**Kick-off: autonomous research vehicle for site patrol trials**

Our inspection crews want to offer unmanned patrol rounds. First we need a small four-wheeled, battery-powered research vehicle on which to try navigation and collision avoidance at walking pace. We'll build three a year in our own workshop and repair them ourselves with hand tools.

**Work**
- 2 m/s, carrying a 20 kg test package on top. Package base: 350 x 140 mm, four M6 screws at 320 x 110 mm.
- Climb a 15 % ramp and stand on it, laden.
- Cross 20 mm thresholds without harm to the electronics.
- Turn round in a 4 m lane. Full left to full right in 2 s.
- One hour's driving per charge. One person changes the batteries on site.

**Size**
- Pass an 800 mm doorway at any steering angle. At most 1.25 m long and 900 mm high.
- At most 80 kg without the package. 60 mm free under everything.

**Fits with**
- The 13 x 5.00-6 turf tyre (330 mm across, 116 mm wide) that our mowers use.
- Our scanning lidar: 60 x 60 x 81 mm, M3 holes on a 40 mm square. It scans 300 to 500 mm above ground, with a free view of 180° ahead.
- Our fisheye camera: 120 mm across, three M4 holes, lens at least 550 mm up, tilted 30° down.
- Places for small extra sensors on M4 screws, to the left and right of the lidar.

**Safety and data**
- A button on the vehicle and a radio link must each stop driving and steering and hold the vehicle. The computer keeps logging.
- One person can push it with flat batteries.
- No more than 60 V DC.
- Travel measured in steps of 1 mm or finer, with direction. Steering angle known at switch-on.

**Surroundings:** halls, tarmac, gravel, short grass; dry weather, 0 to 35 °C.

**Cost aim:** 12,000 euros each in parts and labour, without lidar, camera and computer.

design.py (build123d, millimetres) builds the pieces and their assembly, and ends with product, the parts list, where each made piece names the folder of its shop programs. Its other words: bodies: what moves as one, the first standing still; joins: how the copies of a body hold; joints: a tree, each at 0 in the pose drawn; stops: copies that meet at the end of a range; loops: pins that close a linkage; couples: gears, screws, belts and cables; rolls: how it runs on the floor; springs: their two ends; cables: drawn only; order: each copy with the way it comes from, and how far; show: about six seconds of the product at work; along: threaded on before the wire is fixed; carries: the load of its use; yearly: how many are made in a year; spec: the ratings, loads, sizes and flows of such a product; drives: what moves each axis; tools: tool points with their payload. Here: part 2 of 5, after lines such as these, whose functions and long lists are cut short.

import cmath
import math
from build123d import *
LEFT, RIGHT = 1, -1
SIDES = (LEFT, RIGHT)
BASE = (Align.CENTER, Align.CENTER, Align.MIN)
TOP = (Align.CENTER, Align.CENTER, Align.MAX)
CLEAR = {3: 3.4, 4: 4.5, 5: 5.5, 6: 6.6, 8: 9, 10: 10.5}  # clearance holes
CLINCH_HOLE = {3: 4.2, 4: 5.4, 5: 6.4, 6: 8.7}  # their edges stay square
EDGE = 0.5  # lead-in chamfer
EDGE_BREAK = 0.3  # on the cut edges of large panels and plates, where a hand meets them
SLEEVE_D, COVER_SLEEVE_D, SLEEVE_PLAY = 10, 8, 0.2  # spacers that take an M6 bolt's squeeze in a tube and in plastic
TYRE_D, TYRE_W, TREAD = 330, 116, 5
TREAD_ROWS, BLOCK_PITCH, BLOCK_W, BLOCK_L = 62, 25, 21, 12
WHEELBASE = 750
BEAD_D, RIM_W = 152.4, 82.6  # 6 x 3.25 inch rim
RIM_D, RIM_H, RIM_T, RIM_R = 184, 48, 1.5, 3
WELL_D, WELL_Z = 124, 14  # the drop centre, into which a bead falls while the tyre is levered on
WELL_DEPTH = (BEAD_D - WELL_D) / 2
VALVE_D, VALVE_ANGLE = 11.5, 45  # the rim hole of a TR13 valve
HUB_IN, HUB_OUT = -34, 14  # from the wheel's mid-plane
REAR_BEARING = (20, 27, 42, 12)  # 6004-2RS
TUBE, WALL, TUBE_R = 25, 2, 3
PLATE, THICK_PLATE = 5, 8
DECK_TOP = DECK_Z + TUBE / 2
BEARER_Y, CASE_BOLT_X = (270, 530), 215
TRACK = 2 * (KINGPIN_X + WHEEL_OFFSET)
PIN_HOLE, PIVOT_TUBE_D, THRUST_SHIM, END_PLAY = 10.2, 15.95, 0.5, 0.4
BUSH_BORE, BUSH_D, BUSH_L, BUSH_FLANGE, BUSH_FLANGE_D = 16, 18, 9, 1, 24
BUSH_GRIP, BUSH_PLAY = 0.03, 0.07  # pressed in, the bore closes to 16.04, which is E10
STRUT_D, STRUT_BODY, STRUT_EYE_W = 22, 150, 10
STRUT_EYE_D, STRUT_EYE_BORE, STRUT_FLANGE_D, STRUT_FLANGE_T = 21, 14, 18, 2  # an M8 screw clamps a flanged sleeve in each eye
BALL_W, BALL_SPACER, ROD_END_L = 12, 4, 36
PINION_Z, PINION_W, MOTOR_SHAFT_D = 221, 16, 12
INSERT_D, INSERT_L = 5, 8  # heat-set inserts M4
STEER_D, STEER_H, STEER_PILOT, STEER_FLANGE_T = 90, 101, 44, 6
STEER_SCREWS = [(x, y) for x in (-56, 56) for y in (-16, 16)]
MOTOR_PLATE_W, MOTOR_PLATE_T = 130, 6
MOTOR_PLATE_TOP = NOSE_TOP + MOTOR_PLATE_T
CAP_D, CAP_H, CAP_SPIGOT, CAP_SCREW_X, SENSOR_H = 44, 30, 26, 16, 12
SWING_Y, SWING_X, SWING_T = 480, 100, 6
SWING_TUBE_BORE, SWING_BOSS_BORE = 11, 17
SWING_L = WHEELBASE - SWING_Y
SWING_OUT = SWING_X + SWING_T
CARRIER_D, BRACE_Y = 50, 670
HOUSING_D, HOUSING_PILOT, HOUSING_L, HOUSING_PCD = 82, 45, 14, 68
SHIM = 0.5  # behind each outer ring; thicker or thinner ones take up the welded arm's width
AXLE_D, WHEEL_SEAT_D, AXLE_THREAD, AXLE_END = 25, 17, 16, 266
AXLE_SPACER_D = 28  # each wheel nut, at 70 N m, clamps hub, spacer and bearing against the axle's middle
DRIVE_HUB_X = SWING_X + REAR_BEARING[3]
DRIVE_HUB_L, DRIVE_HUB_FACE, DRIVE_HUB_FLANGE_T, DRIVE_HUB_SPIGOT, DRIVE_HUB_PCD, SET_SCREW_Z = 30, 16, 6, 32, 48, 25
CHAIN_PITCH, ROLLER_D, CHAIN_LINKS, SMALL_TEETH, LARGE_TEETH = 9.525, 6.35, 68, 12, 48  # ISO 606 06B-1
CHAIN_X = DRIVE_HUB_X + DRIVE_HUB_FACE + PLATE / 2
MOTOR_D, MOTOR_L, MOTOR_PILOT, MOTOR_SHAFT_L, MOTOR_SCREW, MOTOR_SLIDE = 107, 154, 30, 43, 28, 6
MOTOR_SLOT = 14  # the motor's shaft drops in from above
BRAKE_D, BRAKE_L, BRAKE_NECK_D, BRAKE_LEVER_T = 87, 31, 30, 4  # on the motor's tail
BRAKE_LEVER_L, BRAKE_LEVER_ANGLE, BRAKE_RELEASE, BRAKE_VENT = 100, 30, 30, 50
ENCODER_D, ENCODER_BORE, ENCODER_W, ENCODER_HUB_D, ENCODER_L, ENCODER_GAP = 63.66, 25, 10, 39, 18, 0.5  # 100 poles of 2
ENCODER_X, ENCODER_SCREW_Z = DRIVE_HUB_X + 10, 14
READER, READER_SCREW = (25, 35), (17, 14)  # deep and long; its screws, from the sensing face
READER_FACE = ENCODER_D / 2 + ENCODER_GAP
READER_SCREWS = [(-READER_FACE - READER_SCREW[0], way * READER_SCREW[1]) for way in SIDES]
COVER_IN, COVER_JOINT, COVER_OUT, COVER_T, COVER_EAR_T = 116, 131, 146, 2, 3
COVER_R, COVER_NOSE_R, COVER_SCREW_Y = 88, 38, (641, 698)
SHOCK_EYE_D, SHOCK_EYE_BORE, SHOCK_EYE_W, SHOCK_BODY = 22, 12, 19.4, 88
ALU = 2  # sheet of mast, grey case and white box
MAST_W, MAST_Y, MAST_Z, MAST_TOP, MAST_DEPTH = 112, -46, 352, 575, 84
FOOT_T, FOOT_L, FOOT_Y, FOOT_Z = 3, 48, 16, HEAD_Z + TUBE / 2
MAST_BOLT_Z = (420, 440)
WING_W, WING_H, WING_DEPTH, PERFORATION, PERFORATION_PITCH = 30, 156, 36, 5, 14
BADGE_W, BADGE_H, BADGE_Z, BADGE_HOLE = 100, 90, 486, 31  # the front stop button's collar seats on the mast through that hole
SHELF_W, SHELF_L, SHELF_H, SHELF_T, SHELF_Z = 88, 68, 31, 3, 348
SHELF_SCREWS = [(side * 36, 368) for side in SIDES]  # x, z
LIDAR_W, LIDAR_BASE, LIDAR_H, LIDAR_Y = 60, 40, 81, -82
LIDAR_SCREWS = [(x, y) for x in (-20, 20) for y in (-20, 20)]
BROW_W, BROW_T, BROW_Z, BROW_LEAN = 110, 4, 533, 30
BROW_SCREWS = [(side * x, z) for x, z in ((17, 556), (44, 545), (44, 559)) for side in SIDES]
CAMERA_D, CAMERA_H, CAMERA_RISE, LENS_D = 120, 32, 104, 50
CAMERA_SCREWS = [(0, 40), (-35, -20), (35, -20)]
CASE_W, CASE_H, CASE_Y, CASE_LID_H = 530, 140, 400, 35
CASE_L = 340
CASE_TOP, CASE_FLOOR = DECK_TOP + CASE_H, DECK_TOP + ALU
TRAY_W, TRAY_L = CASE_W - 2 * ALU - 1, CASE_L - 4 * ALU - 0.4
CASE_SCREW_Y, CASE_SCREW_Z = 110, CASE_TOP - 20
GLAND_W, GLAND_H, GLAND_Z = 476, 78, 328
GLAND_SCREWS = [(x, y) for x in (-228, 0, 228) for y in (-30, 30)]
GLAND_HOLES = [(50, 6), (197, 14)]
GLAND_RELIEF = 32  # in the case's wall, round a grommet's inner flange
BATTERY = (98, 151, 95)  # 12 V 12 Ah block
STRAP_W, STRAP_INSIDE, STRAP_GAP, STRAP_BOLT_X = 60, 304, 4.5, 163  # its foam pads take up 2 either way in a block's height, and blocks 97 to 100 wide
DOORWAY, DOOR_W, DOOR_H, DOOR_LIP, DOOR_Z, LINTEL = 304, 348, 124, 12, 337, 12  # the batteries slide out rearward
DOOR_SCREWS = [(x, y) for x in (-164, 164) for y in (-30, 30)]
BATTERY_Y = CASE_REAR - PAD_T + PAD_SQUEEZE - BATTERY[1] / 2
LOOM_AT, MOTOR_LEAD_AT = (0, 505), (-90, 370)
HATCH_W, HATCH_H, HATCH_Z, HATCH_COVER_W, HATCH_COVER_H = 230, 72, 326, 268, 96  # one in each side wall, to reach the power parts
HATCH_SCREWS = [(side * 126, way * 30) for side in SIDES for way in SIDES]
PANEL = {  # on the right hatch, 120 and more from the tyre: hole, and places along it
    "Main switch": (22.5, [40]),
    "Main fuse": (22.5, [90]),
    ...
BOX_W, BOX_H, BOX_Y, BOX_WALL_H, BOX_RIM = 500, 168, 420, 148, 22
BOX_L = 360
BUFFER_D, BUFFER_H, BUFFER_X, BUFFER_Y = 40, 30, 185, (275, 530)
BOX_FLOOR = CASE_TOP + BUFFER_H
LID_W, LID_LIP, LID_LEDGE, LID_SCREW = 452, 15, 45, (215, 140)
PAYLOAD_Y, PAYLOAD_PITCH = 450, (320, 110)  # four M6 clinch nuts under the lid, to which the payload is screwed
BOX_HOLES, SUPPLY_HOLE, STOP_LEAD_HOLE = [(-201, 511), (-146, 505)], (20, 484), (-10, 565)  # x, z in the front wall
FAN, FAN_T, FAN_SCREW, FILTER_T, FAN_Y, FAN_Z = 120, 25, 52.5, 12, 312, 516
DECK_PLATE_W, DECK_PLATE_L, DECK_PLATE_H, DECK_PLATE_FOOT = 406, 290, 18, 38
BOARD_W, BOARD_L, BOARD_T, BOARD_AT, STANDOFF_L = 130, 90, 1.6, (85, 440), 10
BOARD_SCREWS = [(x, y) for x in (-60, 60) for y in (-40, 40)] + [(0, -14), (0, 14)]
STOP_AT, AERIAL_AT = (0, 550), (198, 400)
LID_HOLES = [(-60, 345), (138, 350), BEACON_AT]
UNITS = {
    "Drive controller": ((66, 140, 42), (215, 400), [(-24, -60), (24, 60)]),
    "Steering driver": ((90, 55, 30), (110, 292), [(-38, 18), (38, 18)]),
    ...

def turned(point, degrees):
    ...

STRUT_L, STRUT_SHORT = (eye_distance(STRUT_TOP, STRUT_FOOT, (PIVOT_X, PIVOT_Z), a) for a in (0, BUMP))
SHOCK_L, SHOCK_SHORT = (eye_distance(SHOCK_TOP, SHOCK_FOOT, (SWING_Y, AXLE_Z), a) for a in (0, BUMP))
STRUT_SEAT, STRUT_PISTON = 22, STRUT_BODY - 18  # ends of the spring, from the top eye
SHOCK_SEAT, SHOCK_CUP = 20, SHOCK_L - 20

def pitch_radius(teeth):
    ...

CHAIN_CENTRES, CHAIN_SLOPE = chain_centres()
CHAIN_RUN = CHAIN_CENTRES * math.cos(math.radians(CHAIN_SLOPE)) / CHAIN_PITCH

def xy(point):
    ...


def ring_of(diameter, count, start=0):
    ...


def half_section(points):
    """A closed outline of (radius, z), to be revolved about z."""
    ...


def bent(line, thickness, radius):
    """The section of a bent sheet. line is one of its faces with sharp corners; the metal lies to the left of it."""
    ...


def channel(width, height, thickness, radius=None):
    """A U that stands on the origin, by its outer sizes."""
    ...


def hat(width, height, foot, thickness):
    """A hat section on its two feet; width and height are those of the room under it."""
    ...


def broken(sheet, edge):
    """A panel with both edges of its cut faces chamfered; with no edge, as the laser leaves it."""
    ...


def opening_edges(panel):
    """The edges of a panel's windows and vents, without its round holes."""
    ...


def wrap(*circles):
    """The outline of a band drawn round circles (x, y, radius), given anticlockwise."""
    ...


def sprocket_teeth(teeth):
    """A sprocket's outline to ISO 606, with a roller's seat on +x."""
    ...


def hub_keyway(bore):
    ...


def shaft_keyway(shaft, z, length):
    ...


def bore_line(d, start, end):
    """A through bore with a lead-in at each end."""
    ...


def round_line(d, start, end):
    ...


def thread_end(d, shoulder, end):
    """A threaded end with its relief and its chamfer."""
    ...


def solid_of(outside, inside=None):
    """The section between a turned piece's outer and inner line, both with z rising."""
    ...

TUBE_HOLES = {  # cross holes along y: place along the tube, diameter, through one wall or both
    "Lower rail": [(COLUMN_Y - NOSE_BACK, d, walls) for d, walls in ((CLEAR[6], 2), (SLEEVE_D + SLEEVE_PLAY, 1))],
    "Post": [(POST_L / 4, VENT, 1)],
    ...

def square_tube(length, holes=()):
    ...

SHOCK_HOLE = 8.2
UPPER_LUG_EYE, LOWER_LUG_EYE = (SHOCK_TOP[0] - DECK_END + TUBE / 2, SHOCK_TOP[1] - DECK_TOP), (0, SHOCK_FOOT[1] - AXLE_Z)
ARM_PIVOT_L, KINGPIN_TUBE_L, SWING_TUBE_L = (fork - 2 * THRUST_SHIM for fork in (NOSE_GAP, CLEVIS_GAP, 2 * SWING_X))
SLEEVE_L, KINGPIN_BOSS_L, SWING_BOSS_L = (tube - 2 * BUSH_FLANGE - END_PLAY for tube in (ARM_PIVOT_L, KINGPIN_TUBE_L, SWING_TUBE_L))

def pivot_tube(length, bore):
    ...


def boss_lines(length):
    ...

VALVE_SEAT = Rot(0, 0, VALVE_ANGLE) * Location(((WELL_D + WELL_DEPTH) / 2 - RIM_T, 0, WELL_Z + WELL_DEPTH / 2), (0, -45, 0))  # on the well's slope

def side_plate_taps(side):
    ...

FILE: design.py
MOTOR_SCREWS = [(x * MOTOR_SCREW, y * MOTOR_SCREW) for x in SIDES for y in SIDES]


def side_plate(side):
    with BuildPart() as plate:
        with BuildSketch():
            add(wrap((-SWING_L, 0, 22), (-CHAIN_CENTRES, 0, 52), (0, 0, 46), (-CHAIN_CENTRES, 0, 52)))
            Circle(HOUSING_PILOT / 2, mode=Mode.SUBTRACT)
            with Locations((-SWING_L, 0)):
                Circle(PIN_HOLE / 2, mode=Mode.SUBTRACT)
            for x, y, d in side_plate_taps(side):
                with Locations((x, y)):
                    Circle(d / 2, mode=Mode.SUBTRACT)  # tapped
            with Locations((-CHAIN_CENTRES, 0)):
                if side == LEFT:  # the motor slides, to tension the chain; its face and its washers clamp bare steel
                    SlotCenterToCenter(MOTOR_SLIDE, MOTOR_PILOT + 0.5, mode=Mode.SUBTRACT)
                    Rectangle(MOTOR_SLOT, MOTOR_D, align=(Align.CENTER, Align.MIN), mode=Mode.SUBTRACT)
                    with Locations(*MOTOR_SCREWS):
                        SlotCenterToCenter(MOTOR_SLIDE, CLEAR[6], mode=Mode.SUBTRACT)
                else:
                    Circle(BRAKE_VENT / 2, mode=Mode.SUBTRACT)  # air for the brake's coil
        extrude(amount=SWING_T)
    return plate.part


def make_left_swing_plate():
    return side_plate(LEFT)


def make_right_swing_plate():
    return side_plate(RIGHT)


SWING_SEAT_L = BUSH_L + 1
SWING_BOSS_END = [(SWING_BOSS_BORE / 2, SWING_BOSS_L / 2 - SWING_SEAT_L - 0.1), (BUSH_D / 2, SWING_BOSS_L / 2 - SWING_SEAT_L), *boss_lines(SWING_BOSS_L)[1][2:]]
SWING_BOSS_LINES = boss_lines(SWING_BOSS_L)[0], [(r, -z) for r, z in SWING_BOSS_END[::-1]] + SWING_BOSS_END


def make_swing_boss():
    """Welded through the bulkhead. The swing arm's plates are the fork that holds its tube at both ends."""
    with BuildPart() as part:
        revolve(solid_of(*SWING_BOSS_LINES), Axis.Z)
    return part.part


def make_swing_tube():
    return pivot_tube(SWING_TUBE_L, SWING_TUBE_BORE)


def make_brace():
    return square_tube(2 * SWING_X, TUBE_HOLES["Brace"])


def make_carrier_tube():
    with BuildPart() as tube:
        with BuildSketch():
            Circle(CARRIER_D / 2)
            Circle(CARRIER_D / 2 - WALL, mode=Mode.SUBTRACT)
        extrude(amount=2 * SWING_X)
    return tube.part


def make_lower_shock_lug():
    with BuildPart() as lug:
        with BuildSketch():
            add(wrap((0, 0, 21), (*LOWER_LUG_EYE, 13)))
            Circle(CARRIER_D / 2, mode=Mode.SUBTRACT)
            with Locations(LOWER_LUG_EYE):
                Circle(SHOCK_HOLE / 2, mode=Mode.SUBTRACT)
        extrude(amount=PLATE)
    return lug.part


REAR_SEAT_R, REAR_SEAT_L, HOUSING_LIP = REAR_BEARING[2] / 2 - 0.005, REAR_BEARING[3] + SHIM, 36  # K7: a puller draws the housing off, to change a shim
HOUSING_LINES = (
    [(HOUSING_PILOT / 2 - 0.55, 0), (HOUSING_PILOT / 2 - 0.05, EDGE), (HOUSING_PILOT / 2 - 0.05, SWING_T), *round_line(HOUSING_D, SWING_T, HOUSING_L)],
    [(REAR_SEAT_R + EDGE, 0), (REAR_SEAT_R, EDGE), (REAR_SEAT_R, REAR_SEAT_L), (HOUSING_LIP / 2, REAR_SEAT_L), (HOUSING_LIP / 2, HOUSING_L)],
)


def make_bearing_housing():
    with BuildPart() as housing:
        revolve(solid_of(*HOUSING_LINES), Axis.Z)
        with Locations(*ring_of(HOUSING_PCD, 4, 45)):
            Cylinder(CLEAR[6] / 2, HOUSING_L, align=BASE, mode=Mode.SUBTRACT)
    return housing.part


WHEEL_SHOULDER, WHEEL_SEAT_END = TRACK / 2 + HUB_IN - 1, TRACK / 2 + HUB_OUT - 1  # the hub bears on the spacer, 1 clear of this step
AXLE_R, WHEEL_SEAT_R, JOURNAL_SEAT_R = REAR_BEARING[0] / 2 - 0.015, WHEEL_SEAT_D / 2 - 0.015, REAR_BEARING[0] / 2 + 0.005
AXLE_HALF = [
    (AXLE_D / 2, SWING_X), (JOURNAL_SEAT_R, SWING_X), (JOURNAL_SEAT_R, DRIVE_HUB_X - 1), (AXLE_R, DRIVE_HUB_X),
    (AXLE_R, WHEEL_SHOULDER - 0.3), (AXLE_R - 0.3, WHEEL_SHOULDER), (WHEEL_SEAT_R, WHEEL_SHOULDER),
    (WHEEL_SEAT_R, WHEEL_SEAT_END - EDGE), (WHEEL_SEAT_R - EDGE, WHEEL_SEAT_END), *thread_end(AXLE_THREAD, WHEEL_SEAT_END, AXLE_END),
]
AXLE_LINE = [(r, -z) for r, z in AXLE_HALF[::-1]] + AXLE_HALF
HUB_KEY, WHEEL_KEY = (REAR_BEARING[0], DRIVE_HUB_X + DRIVE_HUB_L / 2, 25), (WHEEL_SEAT_D, TRACK / 2 + (HUB_IN + HUB_OUT) / 2, 32)  # shaft, middle, length
AXLE_KEYS = {HUB_KEY: (LEFT,), WHEEL_KEY: SIDES}


def make_rear_axle():
    with BuildPart() as axle:
        revolve(solid_of(AXLE_LINE), Axis.Z)
        for (shaft, z, length), sides in AXLE_KEYS.items():
            for side in sides:
                extrude(shaft_keyway(shaft, side * z, length), amount=AXLE_D, mode=Mode.SUBTRACT)
    return axle.part


AXLE_SPACER_X = DRIVE_HUB_X + DRIVE_HUB_L
AXLE_SPACER_L = TRACK / 2 + HUB_IN - AXLE_SPACER_X
AXLE_SPACER_LINES = round_line(AXLE_SPACER_D, 0, AXLE_SPACER_L), [(REAR_BEARING[0] / 2, 0), (REAR_BEARING[0] / 2, AXLE_SPACER_L)]


def make_axle_spacer():
    with BuildPart() as spacer:
        revolve(solid_of(*AXLE_SPACER_LINES), Axis.Z)
    return spacer.part


ENCODER_SHOULDER, ENCODER_SEAT_R = ENCODER_X - DRIVE_HUB_X, ENCODER_BORE / 2 - 0.005
ENCODER_SLEEVE_LINES = (
    [*round_line(REAR_BEARING[1], 0, ENCODER_SHOULDER), (ENCODER_SEAT_R, ENCODER_SHOULDER), (ENCODER_SEAT_R, DRIVE_HUB_L - EDGE / 2), (ENCODER_SEAT_R - EDGE / 2, DRIVE_HUB_L)],
    [(REAR_BEARING[0] / 2, 0), (REAR_BEARING[0] / 2, DRIVE_HUB_L)],
)


def make_encoder_sleeve():
    """Lies on the right where the drive hub lies on the left; its seat is the encoder ring's 25 h6."""
    with BuildPart() as sleeve:
        revolve(solid_of(*ENCODER_SLEEVE_LINES), Axis.Z)
    return sleeve.part


DRIVE_HUB_LINES = (
    [(REAR_BEARING[1] / 2, 0), (17, 2), (17, DRIVE_HUB_FACE - DRIVE_HUB_FLANGE_T), *round_line(62, DRIVE_HUB_FACE - DRIVE_HUB_FLANGE_T, DRIVE_HUB_FACE),
     (DRIVE_HUB_SPIGOT / 2, DRIVE_HUB_FACE), (DRIVE_HUB_SPIGOT / 2, DRIVE_HUB_L - EDGE), (DRIVE_HUB_SPIGOT / 2 - EDGE, DRIVE_HUB_L)],
    bore_line(REAR_BEARING[0], 0, DRIVE_HUB_L),
)
DRIVE_HUB_SCREWS = ring_of(DRIVE_HUB_PCD, 4, 45)


def make_drive_hub():
    """Carries the sprocket."""
    with BuildPart() as hub:
        revolve(solid_of(*DRIVE_HUB_LINES), Axis.Z)
        extrude(hub_keyway(REAR_BEARING[0]), amount=DRIVE_HUB_L, mode=Mode.SUBTRACT)
        with Locations(*DRIVE_HUB_SCREWS):
            Cylinder(6 / 2, DRIVE_HUB_L, align=BASE, mode=Mode.SUBTRACT)  # tapped M6
        with Locations(Location((0, 0, SET_SCREW_Z), (-90, 0, 0))):
            Cylinder(5 / 2, DRIVE_HUB_SPIGOT, align=BASE, mode=Mode.SUBTRACT)  # tapped M5
    return hub.part


def make_axle_sprocket():
    with BuildPart() as sprocket:
        with BuildSketch():
            add(sprocket_teeth(LARGE_TEETH))
            Circle(DRIVE_HUB_SPIGOT / 2 + 0.1, mode=Mode.SUBTRACT)
            with Locations(*DRIVE_HUB_SCREWS):
                Circle(CLEAR[6] / 2, mode=Mode.SUBTRACT)
            with PolarLocations(48, 8):
                Circle(12, mode=Mode.SUBTRACT)
        extrude(amount=PLATE)
    return sprocket.part


COVER_EARS = [(COVER_R + 5, 0), (-90, 71), (-90, -71)]


def cover_half(floor):
    """A pan from its floor to the joint between the halves, which is z = 0."""
    way = math.copysign(1, floor)
    with BuildPart() as pan:
        extrude(wrap((-CHAIN_CENTRES, 0, COVER_NOSE_R), (0, 0, COVER_R)), amount=floor)
        fillet(pan.faces().sort_by(Axis.Z)[-1 if floor > 0 else 0].edges(), 2.5)
        with BuildSketch():
            with Locations(*COVER_EARS):
                Circle(8)
                Circle(CLEAR[4] / 2, mode=Mode.SUBTRACT)
        extrude(amount=way * COVER_EAR_T)
        extrude(wrap((-CHAIN_CENTRES, 0, COVER_NOSE_R - COVER_T), (0, 0, COVER_R - COVER_T)), amount=floor - way * COVER_T, mode=Mode.SUBTRACT)
    return pan.part


def make_inner_chain_cover():
    floor, posts = COVER_IN - COVER_JOINT, [(y - WHEELBASE, 0) for y in COVER_SCREW_Y]
    with BuildPart() as cover:
        add(cover_half(floor))
        with BuildSketch(Plane.XY.offset(floor)):
            with Locations(*posts):
                Circle(8)
        extrude(amount=SWING_OUT - COVER_IN)
        with BuildSketch():
            Circle(HOUSING_D / 2 + 1)
            with Locations((-CHAIN_CENTRES, 0)):
                SlotCenterToCenter(MOTOR_SLIDE, 30)
            with Locations(*posts):
                Circle((COVER_SLEEVE_D + SLEEVE_PLAY) / 2)
        extrude(amount=SWING_OUT - COVER_JOINT, mode=Mode.SUBTRACT)
    return cover.part


def make_outer_chain_cover():
    floor = COVER_OUT - COVER_JOINT
    with BuildPart() as cover:
        add(cover_half(floor))
        with BuildSketch(Plane.XY.offset(floor)):
            Circle(62)
            Circle(59, mode=Mode.SUBTRACT)
        extrude(amount=1)  # stiffening bead
        Cylinder(AXLE_SPACER_D / 2 + 2, floor, align=BASE, mode=Mode.SUBTRACT)
    return cover.part


# Mast: 5052 sheet. Origins lie on the mast's face, at the floor.
def make_mast():
    half, step = MAST_W / 2, FOOT_Z + 8
    with BuildPart() as mast:
        with BuildSketch(Plane.XY.offset(MAST_Z)):
            add(channel(MAST_W, MAST_DEPTH, ALU))
        extrude(amount=MAST_TOP - MAST_Z)
        with BuildSketch(Plane.YZ):
            Polygon((12, MAST_Z), (MAST_DEPTH, MAST_Z), (MAST_DEPTH, step), (12, step), align=None)  # clears the struts' eyes
            Polygon((MAST_DEPTH, MAST_TOP - 60), (MAST_DEPTH, MAST_TOP), (30, MAST_TOP), align=None)
            with Locations(*[(FOOT_Y - MAST_Y, z) for z in MAST_BOLT_Z]):
                Circle(CLEAR[6] / 2)
            with Locations((26, 490)):
                with GridLocations(0, 34, 1, 4):
                    SlotOverall(22, 7, rotation=90)
        extrude(amount=half, both=True, mode=Mode.SUBTRACT)
        with BuildSketch(Plane.XZ):
            with Locations(*SHELF_SCREWS, *BROW_SCREWS):
                Circle(CLEAR[5] / 2)
            with Locations((0, BADGE_Z)):
                Circle(22.3 / 2)  # the front stop button
            with Locations((0, 408)):
                with GridLocations(88, PERFORATION_PITCH, 2, 4):
                    Circle(PERFORATION / 2)
        extrude(amount=-ALU, mode=Mode.SUBTRACT)
    return mast.part


def make_mast_wing():
    """A perforated angle beside the mast. Origin: its middle bolt, on the mast's side."""
    back = MAST_Y + MAST_DEPTH - FOOT_Y + ALU
    with BuildPart() as wing:
        with BuildSketch():
            add(bent([(WING_W, back), (0, back), (0, back - WING_DEPTH)], ALU, ALU))
        extrude(amount=WING_H / 2, both=True)
        fillet(wing.edges().filter_by(Axis.Y).group_by(Axis.X)[-1], 5)
        with BuildSketch(Plane.YZ):
            with GridLocations(0, MAST_BOLT_Z[1] - MAST_BOLT_Z[0], 1, 3):
                Circle(CLEAR[6] / 2)
        extrude(amount=ALU, mode=Mode.SUBTRACT)
        with BuildSketch(Plane.XZ.offset(-back)):
            with Locations((17.5, 0)):
                with GridLocations(9, PERFORATION_PITCH, 2, 10):
                    Circle(PERFORATION / 2)
        extrude(amount=ALU, mode=Mode.SUBTRACT)
    return wing.part


def make_lidar_shelf():
    with BuildPart() as shelf:
        with BuildSketch(Plane.YZ):
            add(bent([(-SHELF_L, SHELF_Z), (0, SHELF_Z), (0, SHELF_Z + SHELF_H)], SHELF_T, SHELF_T))
        extrude(amount=SHELF_W / 2, both=True)
        fillet(shelf.edges().filter_by(Axis.Z).group_by(Axis.Y)[0], 6)
        with Locations(*[(x, y + LIDAR_Y - MAST_Y, SHELF_Z) for x, y in LIDAR_SCREWS]):
            Cylinder(CLEAR[3] / 2, SHELF_T, align=BASE, mode=Mode.SUBTRACT)
        with Locations(*[(x, 0, z) for x, z in SHELF_SCREWS]):
            Cylinder(CLEAR[5] / 2, 2 * SHELF_T, rotation=(90, 0, 0), mode=Mode.SUBTRACT)
    return shelf.part


BROW_KNEE = complex(-BROW_T, MAST_TOP + 2)  # y, z of the bend, on the front face
BROW_SLOPE = turned(1j, BROW_LEAN)
CAMERA_SEAT = Plane((0, *xy(BROW_KNEE + CAMERA_RISE * BROW_SLOPE)), x_dir=(1, 0, 0), z_dir=(0, *xy(1j * BROW_SLOPE)))


def make_camera_bracket():
    with BuildPart() as bracket:
        with BuildSketch(Plane.YZ):
            add(bent([xy(BROW_KNEE + CAMERA_RISE * BROW_SLOPE), xy(BROW_KNEE), (-BROW_T, BROW_Z)], BROW_T, BROW_T))
        extrude(amount=BROW_W / 2, both=True)
        with BuildSketch(CAMERA_SEAT):
            Circle(BROW_W / 2)
        extrude(amount=-BROW_T)
        with BuildSketch(CAMERA_SEAT):
            with Locations(*CAMERA_SCREWS):
                Circle(CLEAR[4] / 2)
        extrude(amount=-BROW_T, mode=Mode.SUBTRACT)
        with BuildSketch(Plane.XZ):
            with Locations(*BROW_SCREWS):
                Circle(CLEAR[5] / 2)
        extrude(amount=BROW_T, mode=Mode.SUBTRACT)
    return bracket.part


def make_badge():
    with BuildPart() as badge:
        with BuildSketch():
            RectangleRounded(BADGE_W, BADGE_H, 2)
            Circle(BADGE_HOLE / 2, mode=Mode.SUBTRACT)
        extrude(amount=ALU)
    return badge.part


# Grey case: 5052 sheet, powder coated. Origins lie under the middle of each piece.
GROMMET_HOLE = {"Small": 16, "Large": 25}


def unit_screws(*names):
    return [(UNITS[name][1][0] + x, UNITS[name][1][1] + y) for name in names for x, y in UNITS[name][2]]


CASE_UNITS, CASE_LID_UNITS = ("Drive controller", "Steering driver", "Contactor"), ("Power plug", "Loom plug")
CASE_BOLTS = [(side * CASE_BOLT_X, y) for side in SIDES for y in BEARER_Y]
STRAP_BOLTS = [(side * STRAP_BOLT_X, BATTERY_Y) for side in SIDES]
BUFFERS = [(side * BUFFER_X, y) for side in SIDES for y in BUFFER_Y]


def hole_pattern(*groups):
    """Groups of (diameter, centres)."""
    with BuildSketch() as holes:
        for d, centres in groups:
            with Locations(*centres):
                Circle(d / 2)
    return holes.sketch


def make_case(edge=EDGE_BREAK):
    """Its side walls are free at the corners: the lid's screws draw them out 0.5, until they lie tight on the lid."""
    height = CASE_H - ALU
    with BuildPart() as case:
        with BuildSketch(Plane.YZ):
            add(channel(TRAY_L, height, ALU))
        extrude(amount=TRAY_W / 2 - 2 * ALU, both=True)
        with Locations((0, TRAY_L / 2, 0)):
            Box(DOORWAY, 8 * ALU, CASE_H, align=BASE, mode=Mode.SUBTRACT)  # the floor between the side walls ends in its sill
        add(broken(case.part, edge), mode=Mode.REPLACE)
        with BuildSketch(Plane.XZ):
            add(channel(TRAY_W, height - 2, ALU))
        add(broken(extrude(amount=TRAY_L / 2 - 2 * ALU, both=True, mode=Mode.PRIVATE), edge))
        with BuildSketch(Plane.XY.shift_origin((0, -CASE_Y, 0))):
            add(hole_pattern((CLEAR[6], CASE_BOLTS + STRAP_BOLTS), (CLEAR[4], unit_screws(*CASE_UNITS)), (GROMMET_HOLE["Large"], [MOTOR_LEAD_AT])))
        extrude(amount=ALU, mode=Mode.SUBTRACT)
        with BuildSketch(Plane.XZ.offset(TRAY_L / 2)):
            with Locations((0, GLAND_Z - DECK_TOP)):
                RectangleRounded(GLAND_W - 44, GLAND_H - 30, 4)
                add(hole_pattern((CLINCH_HOLE[4], GLAND_SCREWS), (GLAND_RELIEF, GLAND_HOLES)))
        extrude(amount=-ALU, mode=Mode.SUBTRACT)
        with BuildSketch(Plane.XZ.offset(-TRAY_L / 2)):
            with Locations((0, -DECK_TOP)):
                add(hole_pattern((CLINCH_HOLE[5], [(x, DOOR_Z + z) for x, z in DOOR_SCREWS])))
        extrude(amount=ALU, mode=Mode.SUBTRACT)
        with BuildSketch(Plane.YZ):
            add(hole_pattern((CLINCH_HOLE[5], [(way * CASE_SCREW_Y, CASE_SCREW_Z - DECK_TOP) for way in SIDES])))
            with Locations((0, HATCH_Z - DECK_TOP)):
                RectangleRounded(HATCH_W, HATCH_H, 4)
                add(hole_pattern((CLINCH_HOLE[4], HATCH_SCREWS)))
        extrude(amount=TRAY_W, both=True, mode=Mode.SUBTRACT)
        if edge:
            chamfer(opening_edges(case), edge)
    return case.part


def make_case_lid(edge=EDGE_BREAK):
    """Origin: the middle of its top."""
    with BuildPart() as lid:
        with BuildSketch(Plane.YZ):
            add(channel(CASE_L, CASE_LID_H, ALU), rotation=180)
        extrude(amount=CASE_W / 2 - 2 * ALU, both=True)
        with Locations((0, CASE_L / 2, -LINTEL)):
            Box(DOOR_W + 6, 2 * ALU, CASE_LID_H, align=TOP, mode=Mode.SUBTRACT)  # clears the battery door
        add(broken(lid.part, edge), mode=Mode.REPLACE)
        with BuildSketch(Plane.XZ):
            add(channel(CASE_W, CASE_LID_H, ALU), rotation=180)
        add(broken(extrude(amount=CASE_L / 2 - 2 * ALU, both=True, mode=Mode.PRIVATE), edge))
        with BuildSketch(Plane.XY.shift_origin((0, -CASE_Y, 0))):
            add(hole_pattern((CLEAR[8], BUFFERS), (CLEAR[4], unit_screws(*CASE_LID_UNITS)), (GROMMET_HOLE["Large"], [LOOM_AT])))
        extrude(amount=-ALU, mode=Mode.SUBTRACT)
        with BuildSketch(Plane.YZ):
            add(hole_pattern((CLEAR[5] + 0.5, [(way * CASE_SCREW_Y, CASE_SCREW_Z - CASE_TOP) for way in SIDES])))
        extrude(amount=CASE_W, both=True, mode=Mode.SUBTRACT)
    return lid.part


def make_gland_plate(edge=EDGE_BREAK):
    with BuildPart() as plate:
        with BuildSketch():
            RectangleRounded(GLAND_W, GLAND_H, 4)
            add(hole_pattern((CLEAR[4], GLAND_SCREWS), (GROMMET_HOLE["Large"], GLAND_HOLES)), mode=Mode.SUBTRACT)
        add(broken(extrude(amount=ALU, mode=Mode.PRIVATE), edge))
    return plate.part


def hatch_cover(*holes):
    with BuildPart() as cover:
        with BuildSketch():
            RectangleRounded(HATCH_COVER_W, HATCH_COVER_H, 4)
            add(hole_pattern((CLEAR[4], HATCH_SCREWS), *holes), mode=Mode.SUBTRACT)
        extrude(amount=ALU)
    return cover.part


def make_service_cover():
    """On the left, over the drive controller"""
    return hatch_cover()


def make_switch_panel():
    """On the right, over the contactor; it tips out on the loops of its leads"""
    return hatch_cover(*[(d, [(x, 0) for x in places]) for d, places in PANEL.values()])


def make_battery_door(edge=EDGE_BREAK):
    """Origin: the middle of its inner face; its lips rise along z"""
    with BuildPart() as door:
        with BuildSketch(Plane.YZ):
            add(channel(DOOR_H, DOOR_LIP, ALU))
        add(broken(extrude(amount=DOOR_W / 2, both=True, mode=Mode.PRIVATE), edge))
        with BuildSketch():
            add(hole_pattern((CLEAR[5], DOOR_SCREWS)))
            with Locations((0, -34)):
                with GridLocations(24, 0, 11, 1):
                    SlotOverall(24, 5, rotation=90)  # vents the batteries, at the top
        extrude(amount=ALU, mode=Mode.SUBTRACT)
        if edge:
            chamfer(opening_edges(door), edge)
    return door.part


def make_battery_tray():
    """The door's pad presses the batteries against its front flange"""
    front = -BATTERY[1] / 2 - ALU
    with BuildPart() as tray:
        with BuildSketch(Plane.YZ):
            add(bent([(front, 22), (front, 0), (BATTERY[1] / 2, 0)], ALU, ALU))
        extrude(amount=STRAP_BOLT_X + 12, both=True)
        with GridLocations(2 * STRAP_BOLT_X, 0, 2, 1):
            Cylinder(CLEAR[6] / 2, ALU, align=BASE, mode=Mode.SUBTRACT)
    return tray.part


def make_battery_strap():
    """The batteries slide in under it"""
    with BuildPart() as strap:
        with BuildSketch(Plane.XZ):
            add(hat(STRAP_INSIDE, BATTERY[2] + STRAP_GAP, STRAP_BOLT_X + 12 - STRAP_INSIDE / 2, ALU))
        extrude(amount=STRAP_W / 2, both=True)
        with GridLocations(2 * STRAP_BOLT_X, 0, 2, 1):
            Cylinder(CLEAR[6] / 2, ALU, align=BASE, mode=Mode.SUBTRACT)
    return strap.part


# White box: 5052 sheet, spot welded and powder coated
FAN_SCREWS = [(x * FAN_SCREW, y * FAN_SCREW) for x in SIDES for y in SIDES]
LID_SCREWS = [(side * LID_SCREW[0], BOX_Y + way * LID_SCREW[1]) for side in SIDES for way in SIDES]
PAYLOAD_NUTS = [(side * PAYLOAD_PITCH[0] / 2, PAYLOAD_Y + way * PAYLOAD_PITCH[1] / 2) for side in SIDES for way in SIDES]
DECK_UNITS, LID_UNITS = ("Computer", "Radio stop"), ("Router", "Antenna dome", "Beacon base")


def make_box_tub(edge=EDGE_BREAK):
    """Floor, front and back. Origin: under the middle of the floor."""
    length = BOX_L - 2 * ALU
    with BuildPart() as tub:
        with BuildSketch(Plane.YZ):
            add(channel(length, BOX_WALL_H, ALU))
        add(broken(extrude(amount=BOX_W / 2 - 2 * ALU - 1, both=True, mode=Mode.PRIVATE), edge))
        with BuildSketch(Plane.XY.shift_origin((0, -BOX_Y, 0))):
            add(hole_pattern((CLEAR[8], BUFFERS), (GROMMET_HOLE["Large"], [LOOM_AT])))
        extrude(amount=ALU, mode=Mode.SUBTRACT)
        with BuildSketch(Plane.XZ.offset(length / 2)):
            with Locations((0, -BOX_FLOOR)):
                add(hole_pattern((GROMMET_HOLE["Small"], [*BOX_HOLES, STOP_LEAD_HOLE]), (GROMMET_HOLE["Large"], [SUPPLY_HOLE]), (CLEAR[4], unit_screws("Front converter"))))
        extrude(amount=-ALU, mode=Mode.SUBTRACT)
        with BuildSketch(Plane.XZ.offset(-length / 2)):
            with Locations((110, BOX_WALL_H / 2)):
                with GridLocations(11, 0, 16, 1):
                    SlotOverall(90, 6, rotation=90)  # the fan's air leaves here
        extrude(amount=ALU, mode=Mode.SUBTRACT)
        if edge:
            chamfer(opening_edges(tub), edge)
    return tub.part


def box_side(side, edge):
    """Drawn with its flanges toward +x for the right side; origin: the middle of its outer lower edge."""
    z = BOX_FLOOR - ALU
    with BuildPart() as panel:
        with BuildSketch(Plane.XZ):
            add(bent([(LID_LEDGE, BOX_H), (0, BOX_H), (0, 0), (BOX_RIM, 0)], ALU, ALU))
        add(broken(extrude(amount=BOX_L / 2 - 2 * ALU, both=True, mode=Mode.PRIVATE), edge))
        with BuildSketch(Plane.XY.offset(2 * ALU)):
            add(channel(BOX_L, BOX_RIM, ALU), rotation=-90)
        add(broken(extrude(amount=BOX_H - 4 * ALU, mode=Mode.PRIVATE), edge))
        with Locations(*[(BOX_W / 2 - LID_SCREW[0], way * LID_SCREW[1], BOX_H) for way in SIDES]):
            Cylinder(CLINCH_HOLE[5] / 2, ALU, align=TOP, mode=Mode.SUBTRACT)
        with BuildSketch(Plane.YZ):
            if side == RIGHT:
                with Locations((FAN_Y - BOX_Y, FAN_Z - z)):
                    add(hole_pattern((FAN - 6, [(0, 0)]), (CLEAR[4], FAN_SCREWS)))
            else:
                with Locations((-BOX_Y, -z)):
                    add(hole_pattern((CLEAR[4], unit_screws("Side converter"))))
        extrude(amount=ALU, mode=Mode.SUBTRACT)
        if side == LEFT:
            mirror(about=Plane.YZ, mode=Mode.REPLACE)
    return panel.part


def make_left_box_side(edge=EDGE_BREAK):
    return box_side(LEFT, edge)


def make_right_box_side(edge=EDGE_BREAK):
    return box_side(RIGHT, edge)

def make_box_lid(edge=EDGE_BREAK):
    """Origin: the middle of its top."""
    with BuildPart() as lid:
        with BuildSketch(Plane.YZ):
            add(channel(BOX_L, LID_LIP, ALU), rotation=180)
        add(broken(extrude(amount=LID_W / 2, both=True, mode=Mode.PRIVATE), edge))
        with BuildSketch(Plane.XY.shift_origin((0, -BOX_Y, 0))):
            add(hole_pattern((CLEAR[5], LID_SCREWS), (CLEAR[4], unit_screws(*LID_UNITS)), (GROMMET_HOLE["Small"], LID_HOLES), (CLINCH_HOLE[6], PAYLOAD_NUTS),
                             (22.3, [STOP_AT]), (6.5, [AERIAL_AT])))  # 22.3: IEC 60947-5-1 button
        extrude(amount=-ALU, mode=Mode.SUBTRACT)
    return lid.part


DECK_PLATE_Y = sum(BUFFER_Y) / 2
STANDOFFS = [(BOARD_AT[0] + x, BOARD_AT[1] + y) for x, y in BOARD_SCREWS]


def make_board_tray():
    """Stands on the rubber mounts' screws"""
    with BuildPart() as tray:
        with BuildSketch(Plane.XZ):
            add(hat(DECK_PLATE_W - 2 * DECK_PLATE_FOOT, DECK_PLATE_H - ALU, DECK_PLATE_FOOT, ALU))
        extrude(amount=DECK_PLATE_L / 2, both=True)
        with BuildSketch(Plane.XY.shift_origin((0, -DECK_PLATE_Y, 0))):
            add(hole_pattern((CLEAR[8], BUFFERS), (CLEAR[4], unit_screws(*DECK_UNITS)), (CLINCH_HOLE[3], STANDOFFS), (GROMMET_HOLE["Large"], [LOOM_AT])))
        extrude(amount=DECK_PLATE_H, mode=Mode.SUBTRACT)
    return tray.part


def make_interface_board():
    """Microcontroller, stop circuit and sensor inputs"""
    with BuildPart() as board:
        with BuildSketch():
            Rectangle(BOARD_W, BOARD_L)
            with Locations(*BOARD_SCREWS):
                Circle(3.2 / 2, mode=Mode.SUBTRACT)
        extrude(amount=BOARD_T)
    return board.part


# Bought: fasteners and other standard parts
CAP_HEAD = {3: 5.5, 4: 7, 5: 8.5, 6: 10, 8: 13, 10: 16}  # ISO 4762
BUTTON_HEAD = {3: 5.7, 4: 7.6, 5: 9.5, 6: 10.5, 8: 14}  # ISO 7380
NUT = {4: (7, 3.2, 5), 5: (8, 4.7, 6.2), 6: (10, 5.2, 7), 8: (13, 6.8, 9.2), 10: (16, 8.4, 11.4), 12: (18, 10.8, 14.4), 16: (24, 14.8, 19.6)}  # ISO 7040
THIN_NUT_H = 4


def hexagon(across, z):
    with BuildSketch(Plane.XY.offset(z)) as outline:
        RegularPolygon(across / 2, 6, major_radius=False)
    return outline.sketch


def shank(d, length):
    return [(0.4 * d, -length), (d / 2, 0.1 * d - length), (d / 2, 0)]


def make_cap_screw(d, length):
    r = CAP_HEAD[d] / 2
    with BuildPart() as screw:
        revolve(solid_of([*shank(d, length), (r, 0), (r, 0.9 * d), (0.9 * r, d)]), Axis.Z)
        extrude(hexagon(0.8 * d, d), amount=-0.55 * d, mode=Mode.SUBTRACT)
    return screw.part


def make_button_screw(d, length):
    r, height = BUTTON_HEAD[d] / 2, 0.55 * d
    with BuildPart() as screw:
        with BuildSketch(Plane.XZ):
            with BuildLine():
                Polyline((0.42 * r, height), (0, height), (0, -length), *shank(d, length), (r, 0), (r, 0.15 * height))
                ThreePointArc((r, 0.15 * height), (0.75 * r, 0.68 * height), (0.42 * r, height))
            make_face()
        revolve(axis=Axis.Z)
        extrude(hexagon(0.6 * d, height), amount=-0.6 * height, mode=Mode.SUBTRACT)
    return screw.part


def make_hex_bolt(d, length):
    with BuildPart() as bolt:
        revolve(solid_of(shank(d, length)), Axis.Z)
        extrude(hexagon(NUT[d][0], 0), amount=0.66 * d)
    return bolt.part


def make_set_screw(d, length):
    with BuildPart() as screw:
        revolve(solid_of(shank(d, length)), Axis.Z)
        extrude(hexagon(d / 2, 0), amount=-0.4 * length, mode=Mode.SUBTRACT)
    return screw.part


def make_lock_nut(d):
    across, hexagon_h, height = NUT[d]
    with BuildPart() as nut:
        extrude(hexagon(across, 0), amount=hexagon_h)
        revolve(solid_of([(0.47 * across, hexagon_h), (0.4 * across, height)]), Axis.Z)
        Cylinder(d / 2, height, align=BASE, mode=Mode.SUBTRACT)
    return nut.part


def make_thin_nut(d=8, across=13, height=THIN_NUT_H):
    with BuildPart() as nut:
        extrude(hexagon(across, 0), amount=height)
        Cylinder(d / 2, height, align=BASE, mode=Mode.SUBTRACT)
    return nut.part


def make_ring(bore, outside, length):
    with BuildPart() as ring:
        Cylinder(outside / 2, length, align=BASE)
        if bore:
            Cylinder(bore / 2, length, align=BASE, mode=Mode.SUBTRACT)
    return ring.part


BEARING_SEAL, BEARING_PLAY = 2, 0.1  # from a face to the balls, and round them


def make_inner_ring(bore, land, outside, width):
    with BuildPart() as ring:
        Cylinder(land / 2, width, align=BASE)
        with Locations((0, 0, width / 2)):
            Cylinder((bore + outside - land) / 2, width - 2 * BEARING_SEAL)
        Cylinder(bore / 2, width, align=BASE, mode=Mode.SUBTRACT)
    return ring.part


def make_outer_ring(bore, land, outside, width):
    """With a seal on each side of the balls."""
    with BuildPart() as ring:
        add(make_ring(land + 0.5, outside, width))
        with Locations((0, 0, width / 2)):
            Cylinder((bore + outside - land) / 2 + BEARING_PLAY, width - 2 * (BEARING_SEAL - BEARING_PLAY), mode=Mode.SUBTRACT)
    return ring.part


def make_clinch_nut(d):
    r, height = {4: (3.95, 2), 5: (4.35, 2), 6: (5.5, 4)}[d]
    with BuildPart() as nut:
        revolve(solid_of([(CLINCH_HOLE[d] / 2, -0.9), (CLINCH_HOLE[d] / 2, 0), (r, 0), (r, height)], [(d / 2, -0.9), (d / 2, height)]), Axis.Z)
    return nut.part


def make_insert():
    with BuildPart() as insert:
        Cylinder(INSERT_D / 2, INSERT_L, align=TOP)
        Cylinder(4 / 2, INSERT_L, align=TOP, mode=Mode.SUBTRACT)
    return insert.part


def make_bush():
    """As it is sold. The flange's underside lies on z = 0."""
    r, bore, flange, start = (BUSH_D + BUSH_GRIP) / 2, (BUSH_BORE + BUSH_PLAY) / 2, BUSH_FLANGE_D / 2, BUSH_FLANGE - BUSH_L
    with BuildPart() as bush:
        revolve(solid_of([(r - 0.3, start), (r, start + 0.8), (r, 0), (flange, 0), (flange, BUSH_FLANGE)], [(bore, start), (bore, BUSH_FLANGE)]), Axis.Z)
    return bush.part


def make_key(width, length):
    with BuildPart() as key:
        with BuildSketch():
            SlotOverall(length, width)
        extrude(amount=width)
    return key.part


def make_circlip(groove):
    """DIN 471, 1 thick."""
    with BuildPart() as ring:
        with BuildSketch():
            with Locations((0, 0.4)):
                Circle(groove / 2 + 1.7)
            with Locations((0, -groove / 2 - 0.6)):
                RectangleRounded(10, 4.6, 1)
            Circle(groove / 2, mode=Mode.SUBTRACT)
            Rectangle(3.3, groove, align=(Align.CENTER, Align.MAX), mode=Mode.SUBTRACT)
            with Locations((-3.3, -groove / 2 - 1.2), (3.3, -groove / 2 - 1.2)):
                Circle(0.85, mode=Mode.SUBTRACT)
        extrude(amount=1)
    return ring.part


def make_grommet(hole, bore):
    """The panel lies from z = 0 down."""
    r = hole / 2
    with BuildPart() as grommet:
        revolve(solid_of([(r + 1.5, -ALU - 2), (r + 2.5, -ALU - 1), (r + 2.5, -ALU), (r, -ALU), (r, 0), (r + 2.5, 0), (r + 2.5, 1), (r + 1.5, 2)],
                         [(bore / 2, -ALU - 2), (bore / 2, 2)]), Axis.Z)
    return grommet.part


def make_cable_tie(bundle):
    """Drawn tight round the leads behind a grommet, so that a pull doesn't reach their terminals."""
    with BuildPart() as tie:
        with BuildSketch():
            Circle(bundle / 2 + 1.3)
            with Locations((bundle / 2 + 3, 0)):
                Rectangle(6, 5)
            Circle(bundle / 2, mode=Mode.SUBTRACT)
        extrude(amount=4.8)
    return tie.part


def make_tube_plug():
    with BuildPart() as plug:
        with BuildSketch():
            RectangleRounded(TUBE, TUBE, TUBE_R)
        extrude(amount=4)
        with BuildSketch():
            RectangleRounded(TUBE - 2 * WALL + 0.2, TUBE - 2 * WALL + 0.2, 1.5)  # its ribs, tight in the tube
            Rectangle(TUBE - 4 * WALL, TUBE - 4 * WALL, mode=Mode.SUBTRACT)
        extrude(amount=-13)
    return plug.part


def make_rod_end_body():
    """M8, female. The ball's bore runs along y, the shank along -z."""
    with BuildPart() as body:
        Cylinder(11, 9, rotation=(90, 0, 0))
        fillet(body.edges().filter_by(GeomType.CIRCLE), 1.3)
        with Locations((0, 0, -ROD_END_L)):
            Cylinder(6.25, ROD_END_L - 9.5, align=BASE)
        extrude(hexagon(14, -ROD_END_L), amount=5)
        with Locations((0, 0, -ROD_END_L)):
            Cylinder(4, 16, align=BASE, mode=Mode.SUBTRACT)
        Sphere(7.97, mode=Mode.SUBTRACT)
    return body.part


def make_rod_end_ball():
    with BuildPart() as ball:
        with BuildSketch(Plane.XZ):
            Circle(7.94)
            with Locations((4, 0)):
                Rectangle(8, BALL_W, align=(Align.MIN, Align.CENTER), mode=Mode.INTERSECT)
        revolve(axis=Axis.Z)
    return ball.part


# Bought: running gear
def tyre_section(inset):
    """The air space, or what lies inset inside it."""
    with BuildSketch(Plane.XZ) as section:
        with BuildLine():
            bead, wall, shoulder = (BEAD_D / 2 + inset, 31 - inset), (92, 35 - inset), (146 - inset, 38 - inset)
            well = (WELL_D / 2 + inset, WELL_Z - 1.5 - inset / 2)
            for way in SIDES:
                Polyline(*[(r, way * z) for r, z in (well, (bead[0], well[1] + WELL_DEPTH), bead, wall)])
                ThreePointArc((wall[0], way * wall[1]), (120, way * (TYRE_W / 2 - 6 - inset)), (shoulder[0], way * shoulder[1]))
            Line((well[0], -well[1]), well)
            ThreePointArc((shoulder[0], -shoulder[1]), (TYRE_D / 2 - 2 * TREAD - inset, 0), shoulder)
        make_face()
    return section.sketch


def crown_section(rise):
    """The carcass, with its crown raised by the tread's depth or not at all."""
    r, shoulder = TYRE_D / 2 - TREAD + rise, (143, 51)
    with BuildSketch(Plane.XZ) as section:
        with BuildLine():
            for way in SIDES:
                FilletPolyline((BEAD_D / 2, 0), (BEAD_D / 2, way * RIM_W / 2), (RIM_D / 2 + 0.5, way * RIM_W / 2), radius=RIM_R)
                Line((RIM_D / 2 + 0.5, way * RIM_W / 2), (RIM_D / 2 + 1.5, way * 48))
                ThreePointArc((RIM_D / 2 + 1.5, way * 48), (120, way * TYRE_W / 2), (shoulder[0], way * shoulder[1]))
                ThreePointArc((shoulder[0], way * shoulder[1]), (r - 9.5, way * (42 + 0.8 * rise)), (r - 4, way * (30 + 0.4 * rise)))
            ThreePointArc((r - 4, -30 - 0.4 * rise), (r, 0), (r - 4, 30 + 0.4 * rise))
        make_face()
    return section.sketch


def make_tyre():
    """Turf tread: staggered rows of chevron blocks."""
    w, half = BLOCK_W / 2, BLOCK_L / 2
    chevron = [(-half - 1, -w), (half - 2.5, -w), (half + 1, 0), (half - 2.5, w), (-half - 1, w), (-half + 2, 0)]
    step = 360 / TREAD_ROWS
    with BuildPart() as sector:
        for row, count in enumerate((5, 4)):
            with BuildSketch(Rot(0, 0, (row + 0.5) * step) * Location(Plane.YZ.offset(130))):
                with GridLocations(0, BLOCK_PITCH, 1, count):
                    Polygon(*chevron, align=None)
            extrude(amount=40)
        revolve(crown_section(TREAD) - crown_section(0), Axis.Z, 2 * step, mode=Mode.INTERSECT)
        revolve(crown_section(0) - tyre_section(0), Axis.Z, 2 * step)
    with BuildPart() as tyre:
        with PolarLocations(0, TREAD_ROWS // 2):
            add(sector.part)
    return tyre.part


def make_inner_tube():
    with BuildPart() as tube:
        revolve(tyre_section(0.2), Axis.Z)
        with Locations(VALVE_SEAT * Pos(0, 0, -4)):
            Cylinder(VALVE_D / 2 - 0.1, 9, align=BASE)  # TR13 valve
            Cylinder(4, 26, align=BASE)  # its cap
        revolve(tyre_section(1.4), Axis.Z, mode=Mode.SUBTRACT)
    return tube.part


def shock_eye(z, way, d, width, bore):
    """An eye at z with its pin along x, and its neck."""
    with BuildPart() as eye:
        with BuildSketch(Plane.YZ):
            with Locations((0, z)):
                Circle(d / 2)
                with Locations((0, way * 9.5)):
                    Rectangle(0.6 * d, 19)
                Circle(bore / 2, mode=Mode.SUBTRACT)
        extrude(amount=width / 2 - 0.1, both=True)
    return eye.part


def make_strut_body():
    """Along z from its upper eye."""
    r = STRUT_D / 2
    with BuildPart() as body:
        revolve(half_section([(0, 17), (r - 2, 17), (r, 19), (r, STRUT_BODY - 1), (r - 1, STRUT_BODY), (5.05, STRUT_BODY), (5.05, STRUT_BODY - 10),
                              (r - 1.5, STRUT_BODY - 10), (r - 1.5, STRUT_SEAT), (0, STRUT_SEAT)]), Axis.Z)
        add(shock_eye(0, 1, STRUT_EYE_D, STRUT_EYE_W, STRUT_EYE_BORE))
    return body.part


def make_strut_rod():
    """Its collar is the bump rubber"""
    r, collar = STRUT_D / 2 - 1.6, STRUT_BODY + STRUT_L - STRUT_SHORT
    with BuildPart() as rod:
        revolve(solid_of([(r, STRUT_PISTON), (r, STRUT_PISTON + 8), (5, STRUT_PISTON + 8), (5, collar), (9, collar), (9, collar + 8), (4.5, collar + 8), (4.5, STRUT_L - 15)]), Axis.Z)
        add(shock_eye(STRUT_L, -1, STRUT_EYE_D, STRUT_EYE_W, STRUT_EYE_BORE))
    return rod.part


def make_shock_body():
    with BuildPart() as body:
        revolve(half_section([(0, SHOCK_SEAT - 5), (23, SHOCK_SEAT - 5), (23, SHOCK_SEAT), (14.5, SHOCK_SEAT), (14.5, SHOCK_BODY), (5.05, SHOCK_BODY), (5.05, SHOCK_BODY - 8),
                              (11, SHOCK_BODY - 8), (11, SHOCK_SEAT + 4), (0, SHOCK_SEAT + 4)]), Axis.Z)
        add(shock_eye(0, 1, SHOCK_EYE_D, SHOCK_EYE_W, SHOCK_EYE_BORE))
    return body.part


def make_shock_rod():
    piston, buffer = SHOCK_BODY - 8, SHOCK_BODY + SHOCK_L - SHOCK_SHORT
    with BuildPart() as rod:
        revolve(solid_of([(10.9, piston - 8), (10.9, piston), (5, piston), (5, buffer), (14.5, buffer), (14.5, SHOCK_CUP), (23, SHOCK_CUP), (23, SHOCK_CUP + 5)]), Axis.Z)
        add(shock_eye(SHOCK_L, -1, SHOCK_EYE_D, SHOCK_EYE_W, SHOCK_EYE_BORE))
    return rod.part


def chain_pins():
    """Clockwise from the top of the small sprocket, which is the origin; the large one lies on +x."""
    small, large = pitch_radius(SMALL_TEETH), pitch_radius(LARGE_TEETH)
    wrapped = LARGE_TEETH * (180 + 2 * CHAIN_SLOPE) / 360
    pins = []
    for k in range(CHAIN_LINKS):
        if k < CHAIN_RUN:
            pins.append(turned(complex(k * CHAIN_PITCH, small), CHAIN_SLOPE))
        elif k < CHAIN_RUN + wrapped:
            pins.append(CHAIN_CENTRES + turned(large * 1j, CHAIN_SLOPE - (k - CHAIN_RUN) * 360 / LARGE_TEETH))
        elif k < 2 * CHAIN_RUN + wrapped:
            pins.append(turned(complex((2 * CHAIN_RUN + wrapped - k) * CHAIN_PITCH, -small), -CHAIN_SLOPE))
        else:
            pins.append(turned(small * 1j, CHAIN_SLOPE + (CHAIN_LINKS - k) * 360 / SMALL_TEETH))
    return pins


def make_chain():
    pins = chain_pins()
    links = [Location(xy((p + q) / 2), math.degrees(cmath.phase(q - p))) for p, q in zip(pins, pins[1:] + pins[:1])]
    with BuildPart() as chain:
        for places, z in ((links[::2], 2.86), (links[1::2], 4.32)):
            with BuildSketch(Plane.XY.offset(z), Plane.XY.offset(-z - 1.2)):
                with Locations(*places):
                    SlotCenterToCenter(CHAIN_PITCH, 8.26)
            extrude(amount=1.2)
        with BuildSketch():
            with Locations(*map(xy, pins)):
                Circle(ROLLER_D / 2)
        extrude(amount=4.32, both=True)
    return chain.part


SMALL_SPROCKET_SCREW_Z, MOTOR_KEY_L = 7.5, 14


def make_motor_sprocket():
    with BuildPart() as sprocket:
        extrude(sprocket_teeth(SMALL_TEETH), amount=PLATE / 2, both=True)
        Cylinder(12.5, 12.5, align=BASE)
        Cylinder(MOTOR_SHAFT_D / 2, 30, mode=Mode.SUBTRACT)
        extrude(hub_keyway(MOTOR_SHAFT_D), amount=15, both=True, mode=Mode.SUBTRACT)
        with Locations(Location((0, 0, SMALL_SPROCKET_SCREW_Z), (-90, 0, 0))):
            Cylinder(5 / 2, 15, align=BASE, mode=Mode.SUBTRACT)
    return sprocket.part


BRAKE_END = -MOTOR_L - BRAKE_L


def make_drive_motor():
    """The gearhead's face lies on z = 0, the shaft points up. The brake's release lever turns on the neck at its tail."""
    r, brake, neck, cap = MOTOR_D / 2, BRAKE_D / 2, BRAKE_NECK_D / 2, BRAKE_END - BRAKE_LEVER_T
    with BuildPart() as motor:
        revolve(solid_of([(neck + 5, cap - 2), (neck + 5, cap), (neck, cap), (neck, BRAKE_END), (brake - 2, BRAKE_END), (brake, BRAKE_END + 2), (brake, -MOTOR_L),
                          (r - 6, -MOTOR_L), (r, 10 - MOTOR_L), (r, -46), (r - 3, -46), (r - 3, -3), (r - 6, 0), (MOTOR_PILOT / 2, 0), (MOTOR_PILOT / 2, 4)]), Axis.Z)
        with Locations(*MOTOR_SCREWS):
            Cylinder(6 / 2, 12, align=TOP, mode=Mode.SUBTRACT)
        Cylinder(MOTOR_SHAFT_D / 2 + 0.05, 60, mode=Mode.SUBTRACT)
    return motor.part


def make_brake_lever():
    """Raised, it latches the brake open, and its switch opens the contactor's coil; cam and switch aren't drawn"""
    with BuildPart() as lever:
        with BuildSketch():
            add(wrap((0, 0, BRAKE_NECK_D / 2 + 7), (BRAKE_LEVER_L, 0, 8)))
            Circle(BRAKE_NECK_D / 2 + 0.04, mode=Mode.SUBTRACT)
        extrude(amount=BRAKE_LEVER_T / 2 - 0.1, both=True)
    return lever.part


MOTOR_KEY_Z = CHAIN_X - SWING_X + 4.5


def make_drive_motor_shaft():
    with BuildPart() as shaft:
        revolve(solid_of(round_line(MOTOR_SHAFT_D - 0.02, -29.9, MOTOR_SHAFT_L)), Axis.Z)
        extrude(shaft_keyway(MOTOR_SHAFT_D, MOTOR_KEY_Z, MOTOR_KEY_L), amount=MOTOR_SHAFT_D, mode=Mode.SUBTRACT)
    return shaft.part


def make_steering_motor():
    """Its flange lies on z = 0, the shaft points down."""
    r = STEER_D / 2
    with BuildPart() as motor:
        revolve(solid_of([(STEER_PILOT / 2 - 0.05, -5), (STEER_PILOT / 2 - 0.05, 0), (r, 0), (r, 34), (r - 0.6, 34.5), (r, 35), (r, STEER_H - 4), (r - 4, STEER_H)]), Axis.Z)
        with BuildSketch():
            RectangleRounded(MOTOR_PLATE_W - 2, 48, 8)
            with Locations(*STEER_SCREWS):
                Circle(CLEAR[6] / 2, mode=Mode.SUBTRACT)
        extrude(amount=STEER_FLANGE_T)
        Cylinder(8.05, 50, mode=Mode.SUBTRACT)
    return motor.part


PINION_KEY_Z = PINION_Z + PINION_W / 2


def make_steering_motor_shaft():
    """Origin at the floor."""
    r, groove = MOTOR_SHAFT_D / 2 - 0.01, PINION_Z - 1.1
    with BuildPart() as shaft:
        revolve(solid_of([(r - 0.4, groove - 1.4), (r, groove - 1), (r, groove), (5.75, groove), (5.75, PINION_Z), (r, PINION_Z), (r, PINION_Z + PINION_W),
                          (8, PINION_Z + PINION_W), (8, MOTOR_PLATE_TOP + 24.9)]), Axis.Z)
        extrude(shaft_keyway(MOTOR_SHAFT_D, PINION_KEY_Z, MOTOR_KEY_L), amount=MOTOR_SHAFT_D, mode=Mode.SUBTRACT)
    return shaft.part


def make_encoder_ring():
    with BuildPart() as ring:
        Cylinder(ENCODER_D / 2, ENCODER_W, align=BASE)
        Cylinder(ENCODER_HUB_D / 2, ENCODER_L, align=BASE)
        chamfer(ring.edges().group_by(Axis.Z)[-1], EDGE)
        Cylinder(ENCODER_BORE / 2, ENCODER_L, align=BASE, mode=Mode.SUBTRACT)
        with Locations(*[Location((0, 0, ENCODER_SCREW_Z), turn) for turn in ((0, 90, 0), (-90, 0, 0))]):
            Cylinder(4 / 2, ENCODER_HUB_D, align=BASE, mode=Mode.SUBTRACT)  # tapped M4
    return ring.part


READER_SINK = 3.2


def make_encoder_reader():
    """Origin: the ring's back, on its axis. Slots set the air gap."""
    with BuildPart() as reader:
        with BuildSketch():
            with Locations((-READER_FACE - READER[0] / 2, 0)):
                RectangleRounded(*READER, 1.5)
        extrude(amount=ENCODER_W)
        for width, depth in ((CLEAR[3], ENCODER_W), (5.8, READER_SINK)):
            with BuildSketch(Plane.XY.offset(ENCODER_W)):
                with Locations(*READER_SCREWS):
                    SlotCenterToCenter(2, width)
            extrude(amount=-depth, mode=Mode.SUBTRACT)
    return reader.part


def make_probe(d, length):
    """Its sensing face lies on z = 0."""
    with BuildPart() as probe:
        revolve(solid_of(round_line(d, 0, length)), Axis.Z)
    return probe.part


def make_angle_sensor():
    with BuildPart() as sensor:
        Cylinder(CAP_D / 2, SENSOR_H, align=BASE)
        fillet(sensor.edges().group_by(Axis.Z)[-1], 1.5)
        with GridLocations(2 * CAP_SCREW_X, 0, 2, 1):
            Cylinder(CLEAR[4] / 2, SENSOR_H, align=BASE, mode=Mode.SUBTRACT)
    return sensor.part


# Bought: sensors and electrics. Each stands on z = 0.
LIDAR_NECK = [(20, LIDAR_BASE - 4), (20, LIDAR_BASE - 2), (18, LIDAR_BASE - 2), (18, LIDAR_BASE)]  # holds the window in the base


def make_lidar_base():
    with BuildPart() as base:
        with BuildSketch():
            RectangleRounded(LIDAR_W, LIDAR_W, 5)
        extrude(amount=LIDAR_BASE)
        chamfer(base.edges().group_by(Axis.Z)[-1], 3)
        revolve(solid_of(LIDAR_NECK), Axis.Z, mode=Mode.SUBTRACT)
        with Locations((0, -LIDAR_W / 2, 29)):
            Box(26, 1.2, 11, mode=Mode.SUBTRACT)  # recess for the type plate
        with Locations(*LIDAR_SCREWS):
            Cylinder(3 / 2, 8, align=BASE, mode=Mode.SUBTRACT)
    return base.part


def make_lidar_head():
    with BuildPart() as head:
        revolve(solid_of([*LIDAR_NECK, (25, LIDAR_BASE), (25, LIDAR_BASE + 4), (22.5, LIDAR_BASE + 5), (25, LIDAR_H - 11), (26, LIDAR_H - 10), (26, LIDAR_H - 2), (24, LIDAR_H)]), Axis.Z)
    return head.part


def make_camera_base():
    """The shell snaps over its rim."""
    r = CAMERA_D / 2
    with BuildPart() as base:
        revolve(half_section([(0, 0), (r - 4, 0), (r - 1, 8), (r - 2, 8), (r - 2, 9), (r - 3.2, 9), (r - 3.2, 10), (r - 2.5, 10), (r - 3.5, 12), (r - 5, 12), (r - 5, 9), (0, 9)]), Axis.Z)
        with Locations(*CAMERA_SCREWS):
            Cylinder(4 / 2, 8, align=BASE, mode=Mode.SUBTRACT)
    return base.part


def make_camera_shell():
    r, eye = CAMERA_D / 2, LENS_D / 2
    with BuildPart() as shell:
        with BuildSketch(Plane.XZ):
            with BuildLine():
                Polyline((r - 2.5, 12), (r - 2.5, 10), (r - 3.2, 10), (r - 3.2, 9), (r, 9), (r, 12))
                ThreePointArc((r, 12), (r - 12, 25), (eye + 3, CAMERA_H))
                Polyline((eye + 3, CAMERA_H), (eye, CAMERA_H - 1), (eye, CAMERA_H - 3))
                ThreePointArc((eye, CAMERA_H - 3), (r - 13.5, 23), (r - 2.5, 12))
            make_face()
        revolve(axis=Axis.Z)
        with BuildSketch(Plane.XY.offset(CAMERA_H)):
            with Locations((8, 44)):
                SlotOverall(14, 3.5, rotation=-10)  # microphone
        extrude(amount=-12, mode=Mode.SUBTRACT)
    return shell.part


def make_camera_lens():
    """The fisheye on its barrel."""
    eye = LENS_D / 2
    with BuildPart() as lens:
        with BuildSketch(Plane.XZ):
            with BuildLine():
                Polyline((0, CAMERA_H + 7), (0, 9), (12, 9), (12, CAMERA_H - 6), (eye + 2, CAMERA_H - 5), (eye + 2, CAMERA_H - 3.3), (eye, CAMERA_H - 3),
                         (eye, CAMERA_H - 1), (eye - 3, CAMERA_H - 1))
                RadiusArc((eye - 3, CAMERA_H - 1), (0, CAMERA_H + 7), -34.25)
            make_face()
        revolve(axis=Axis.Z)
    return lens.part
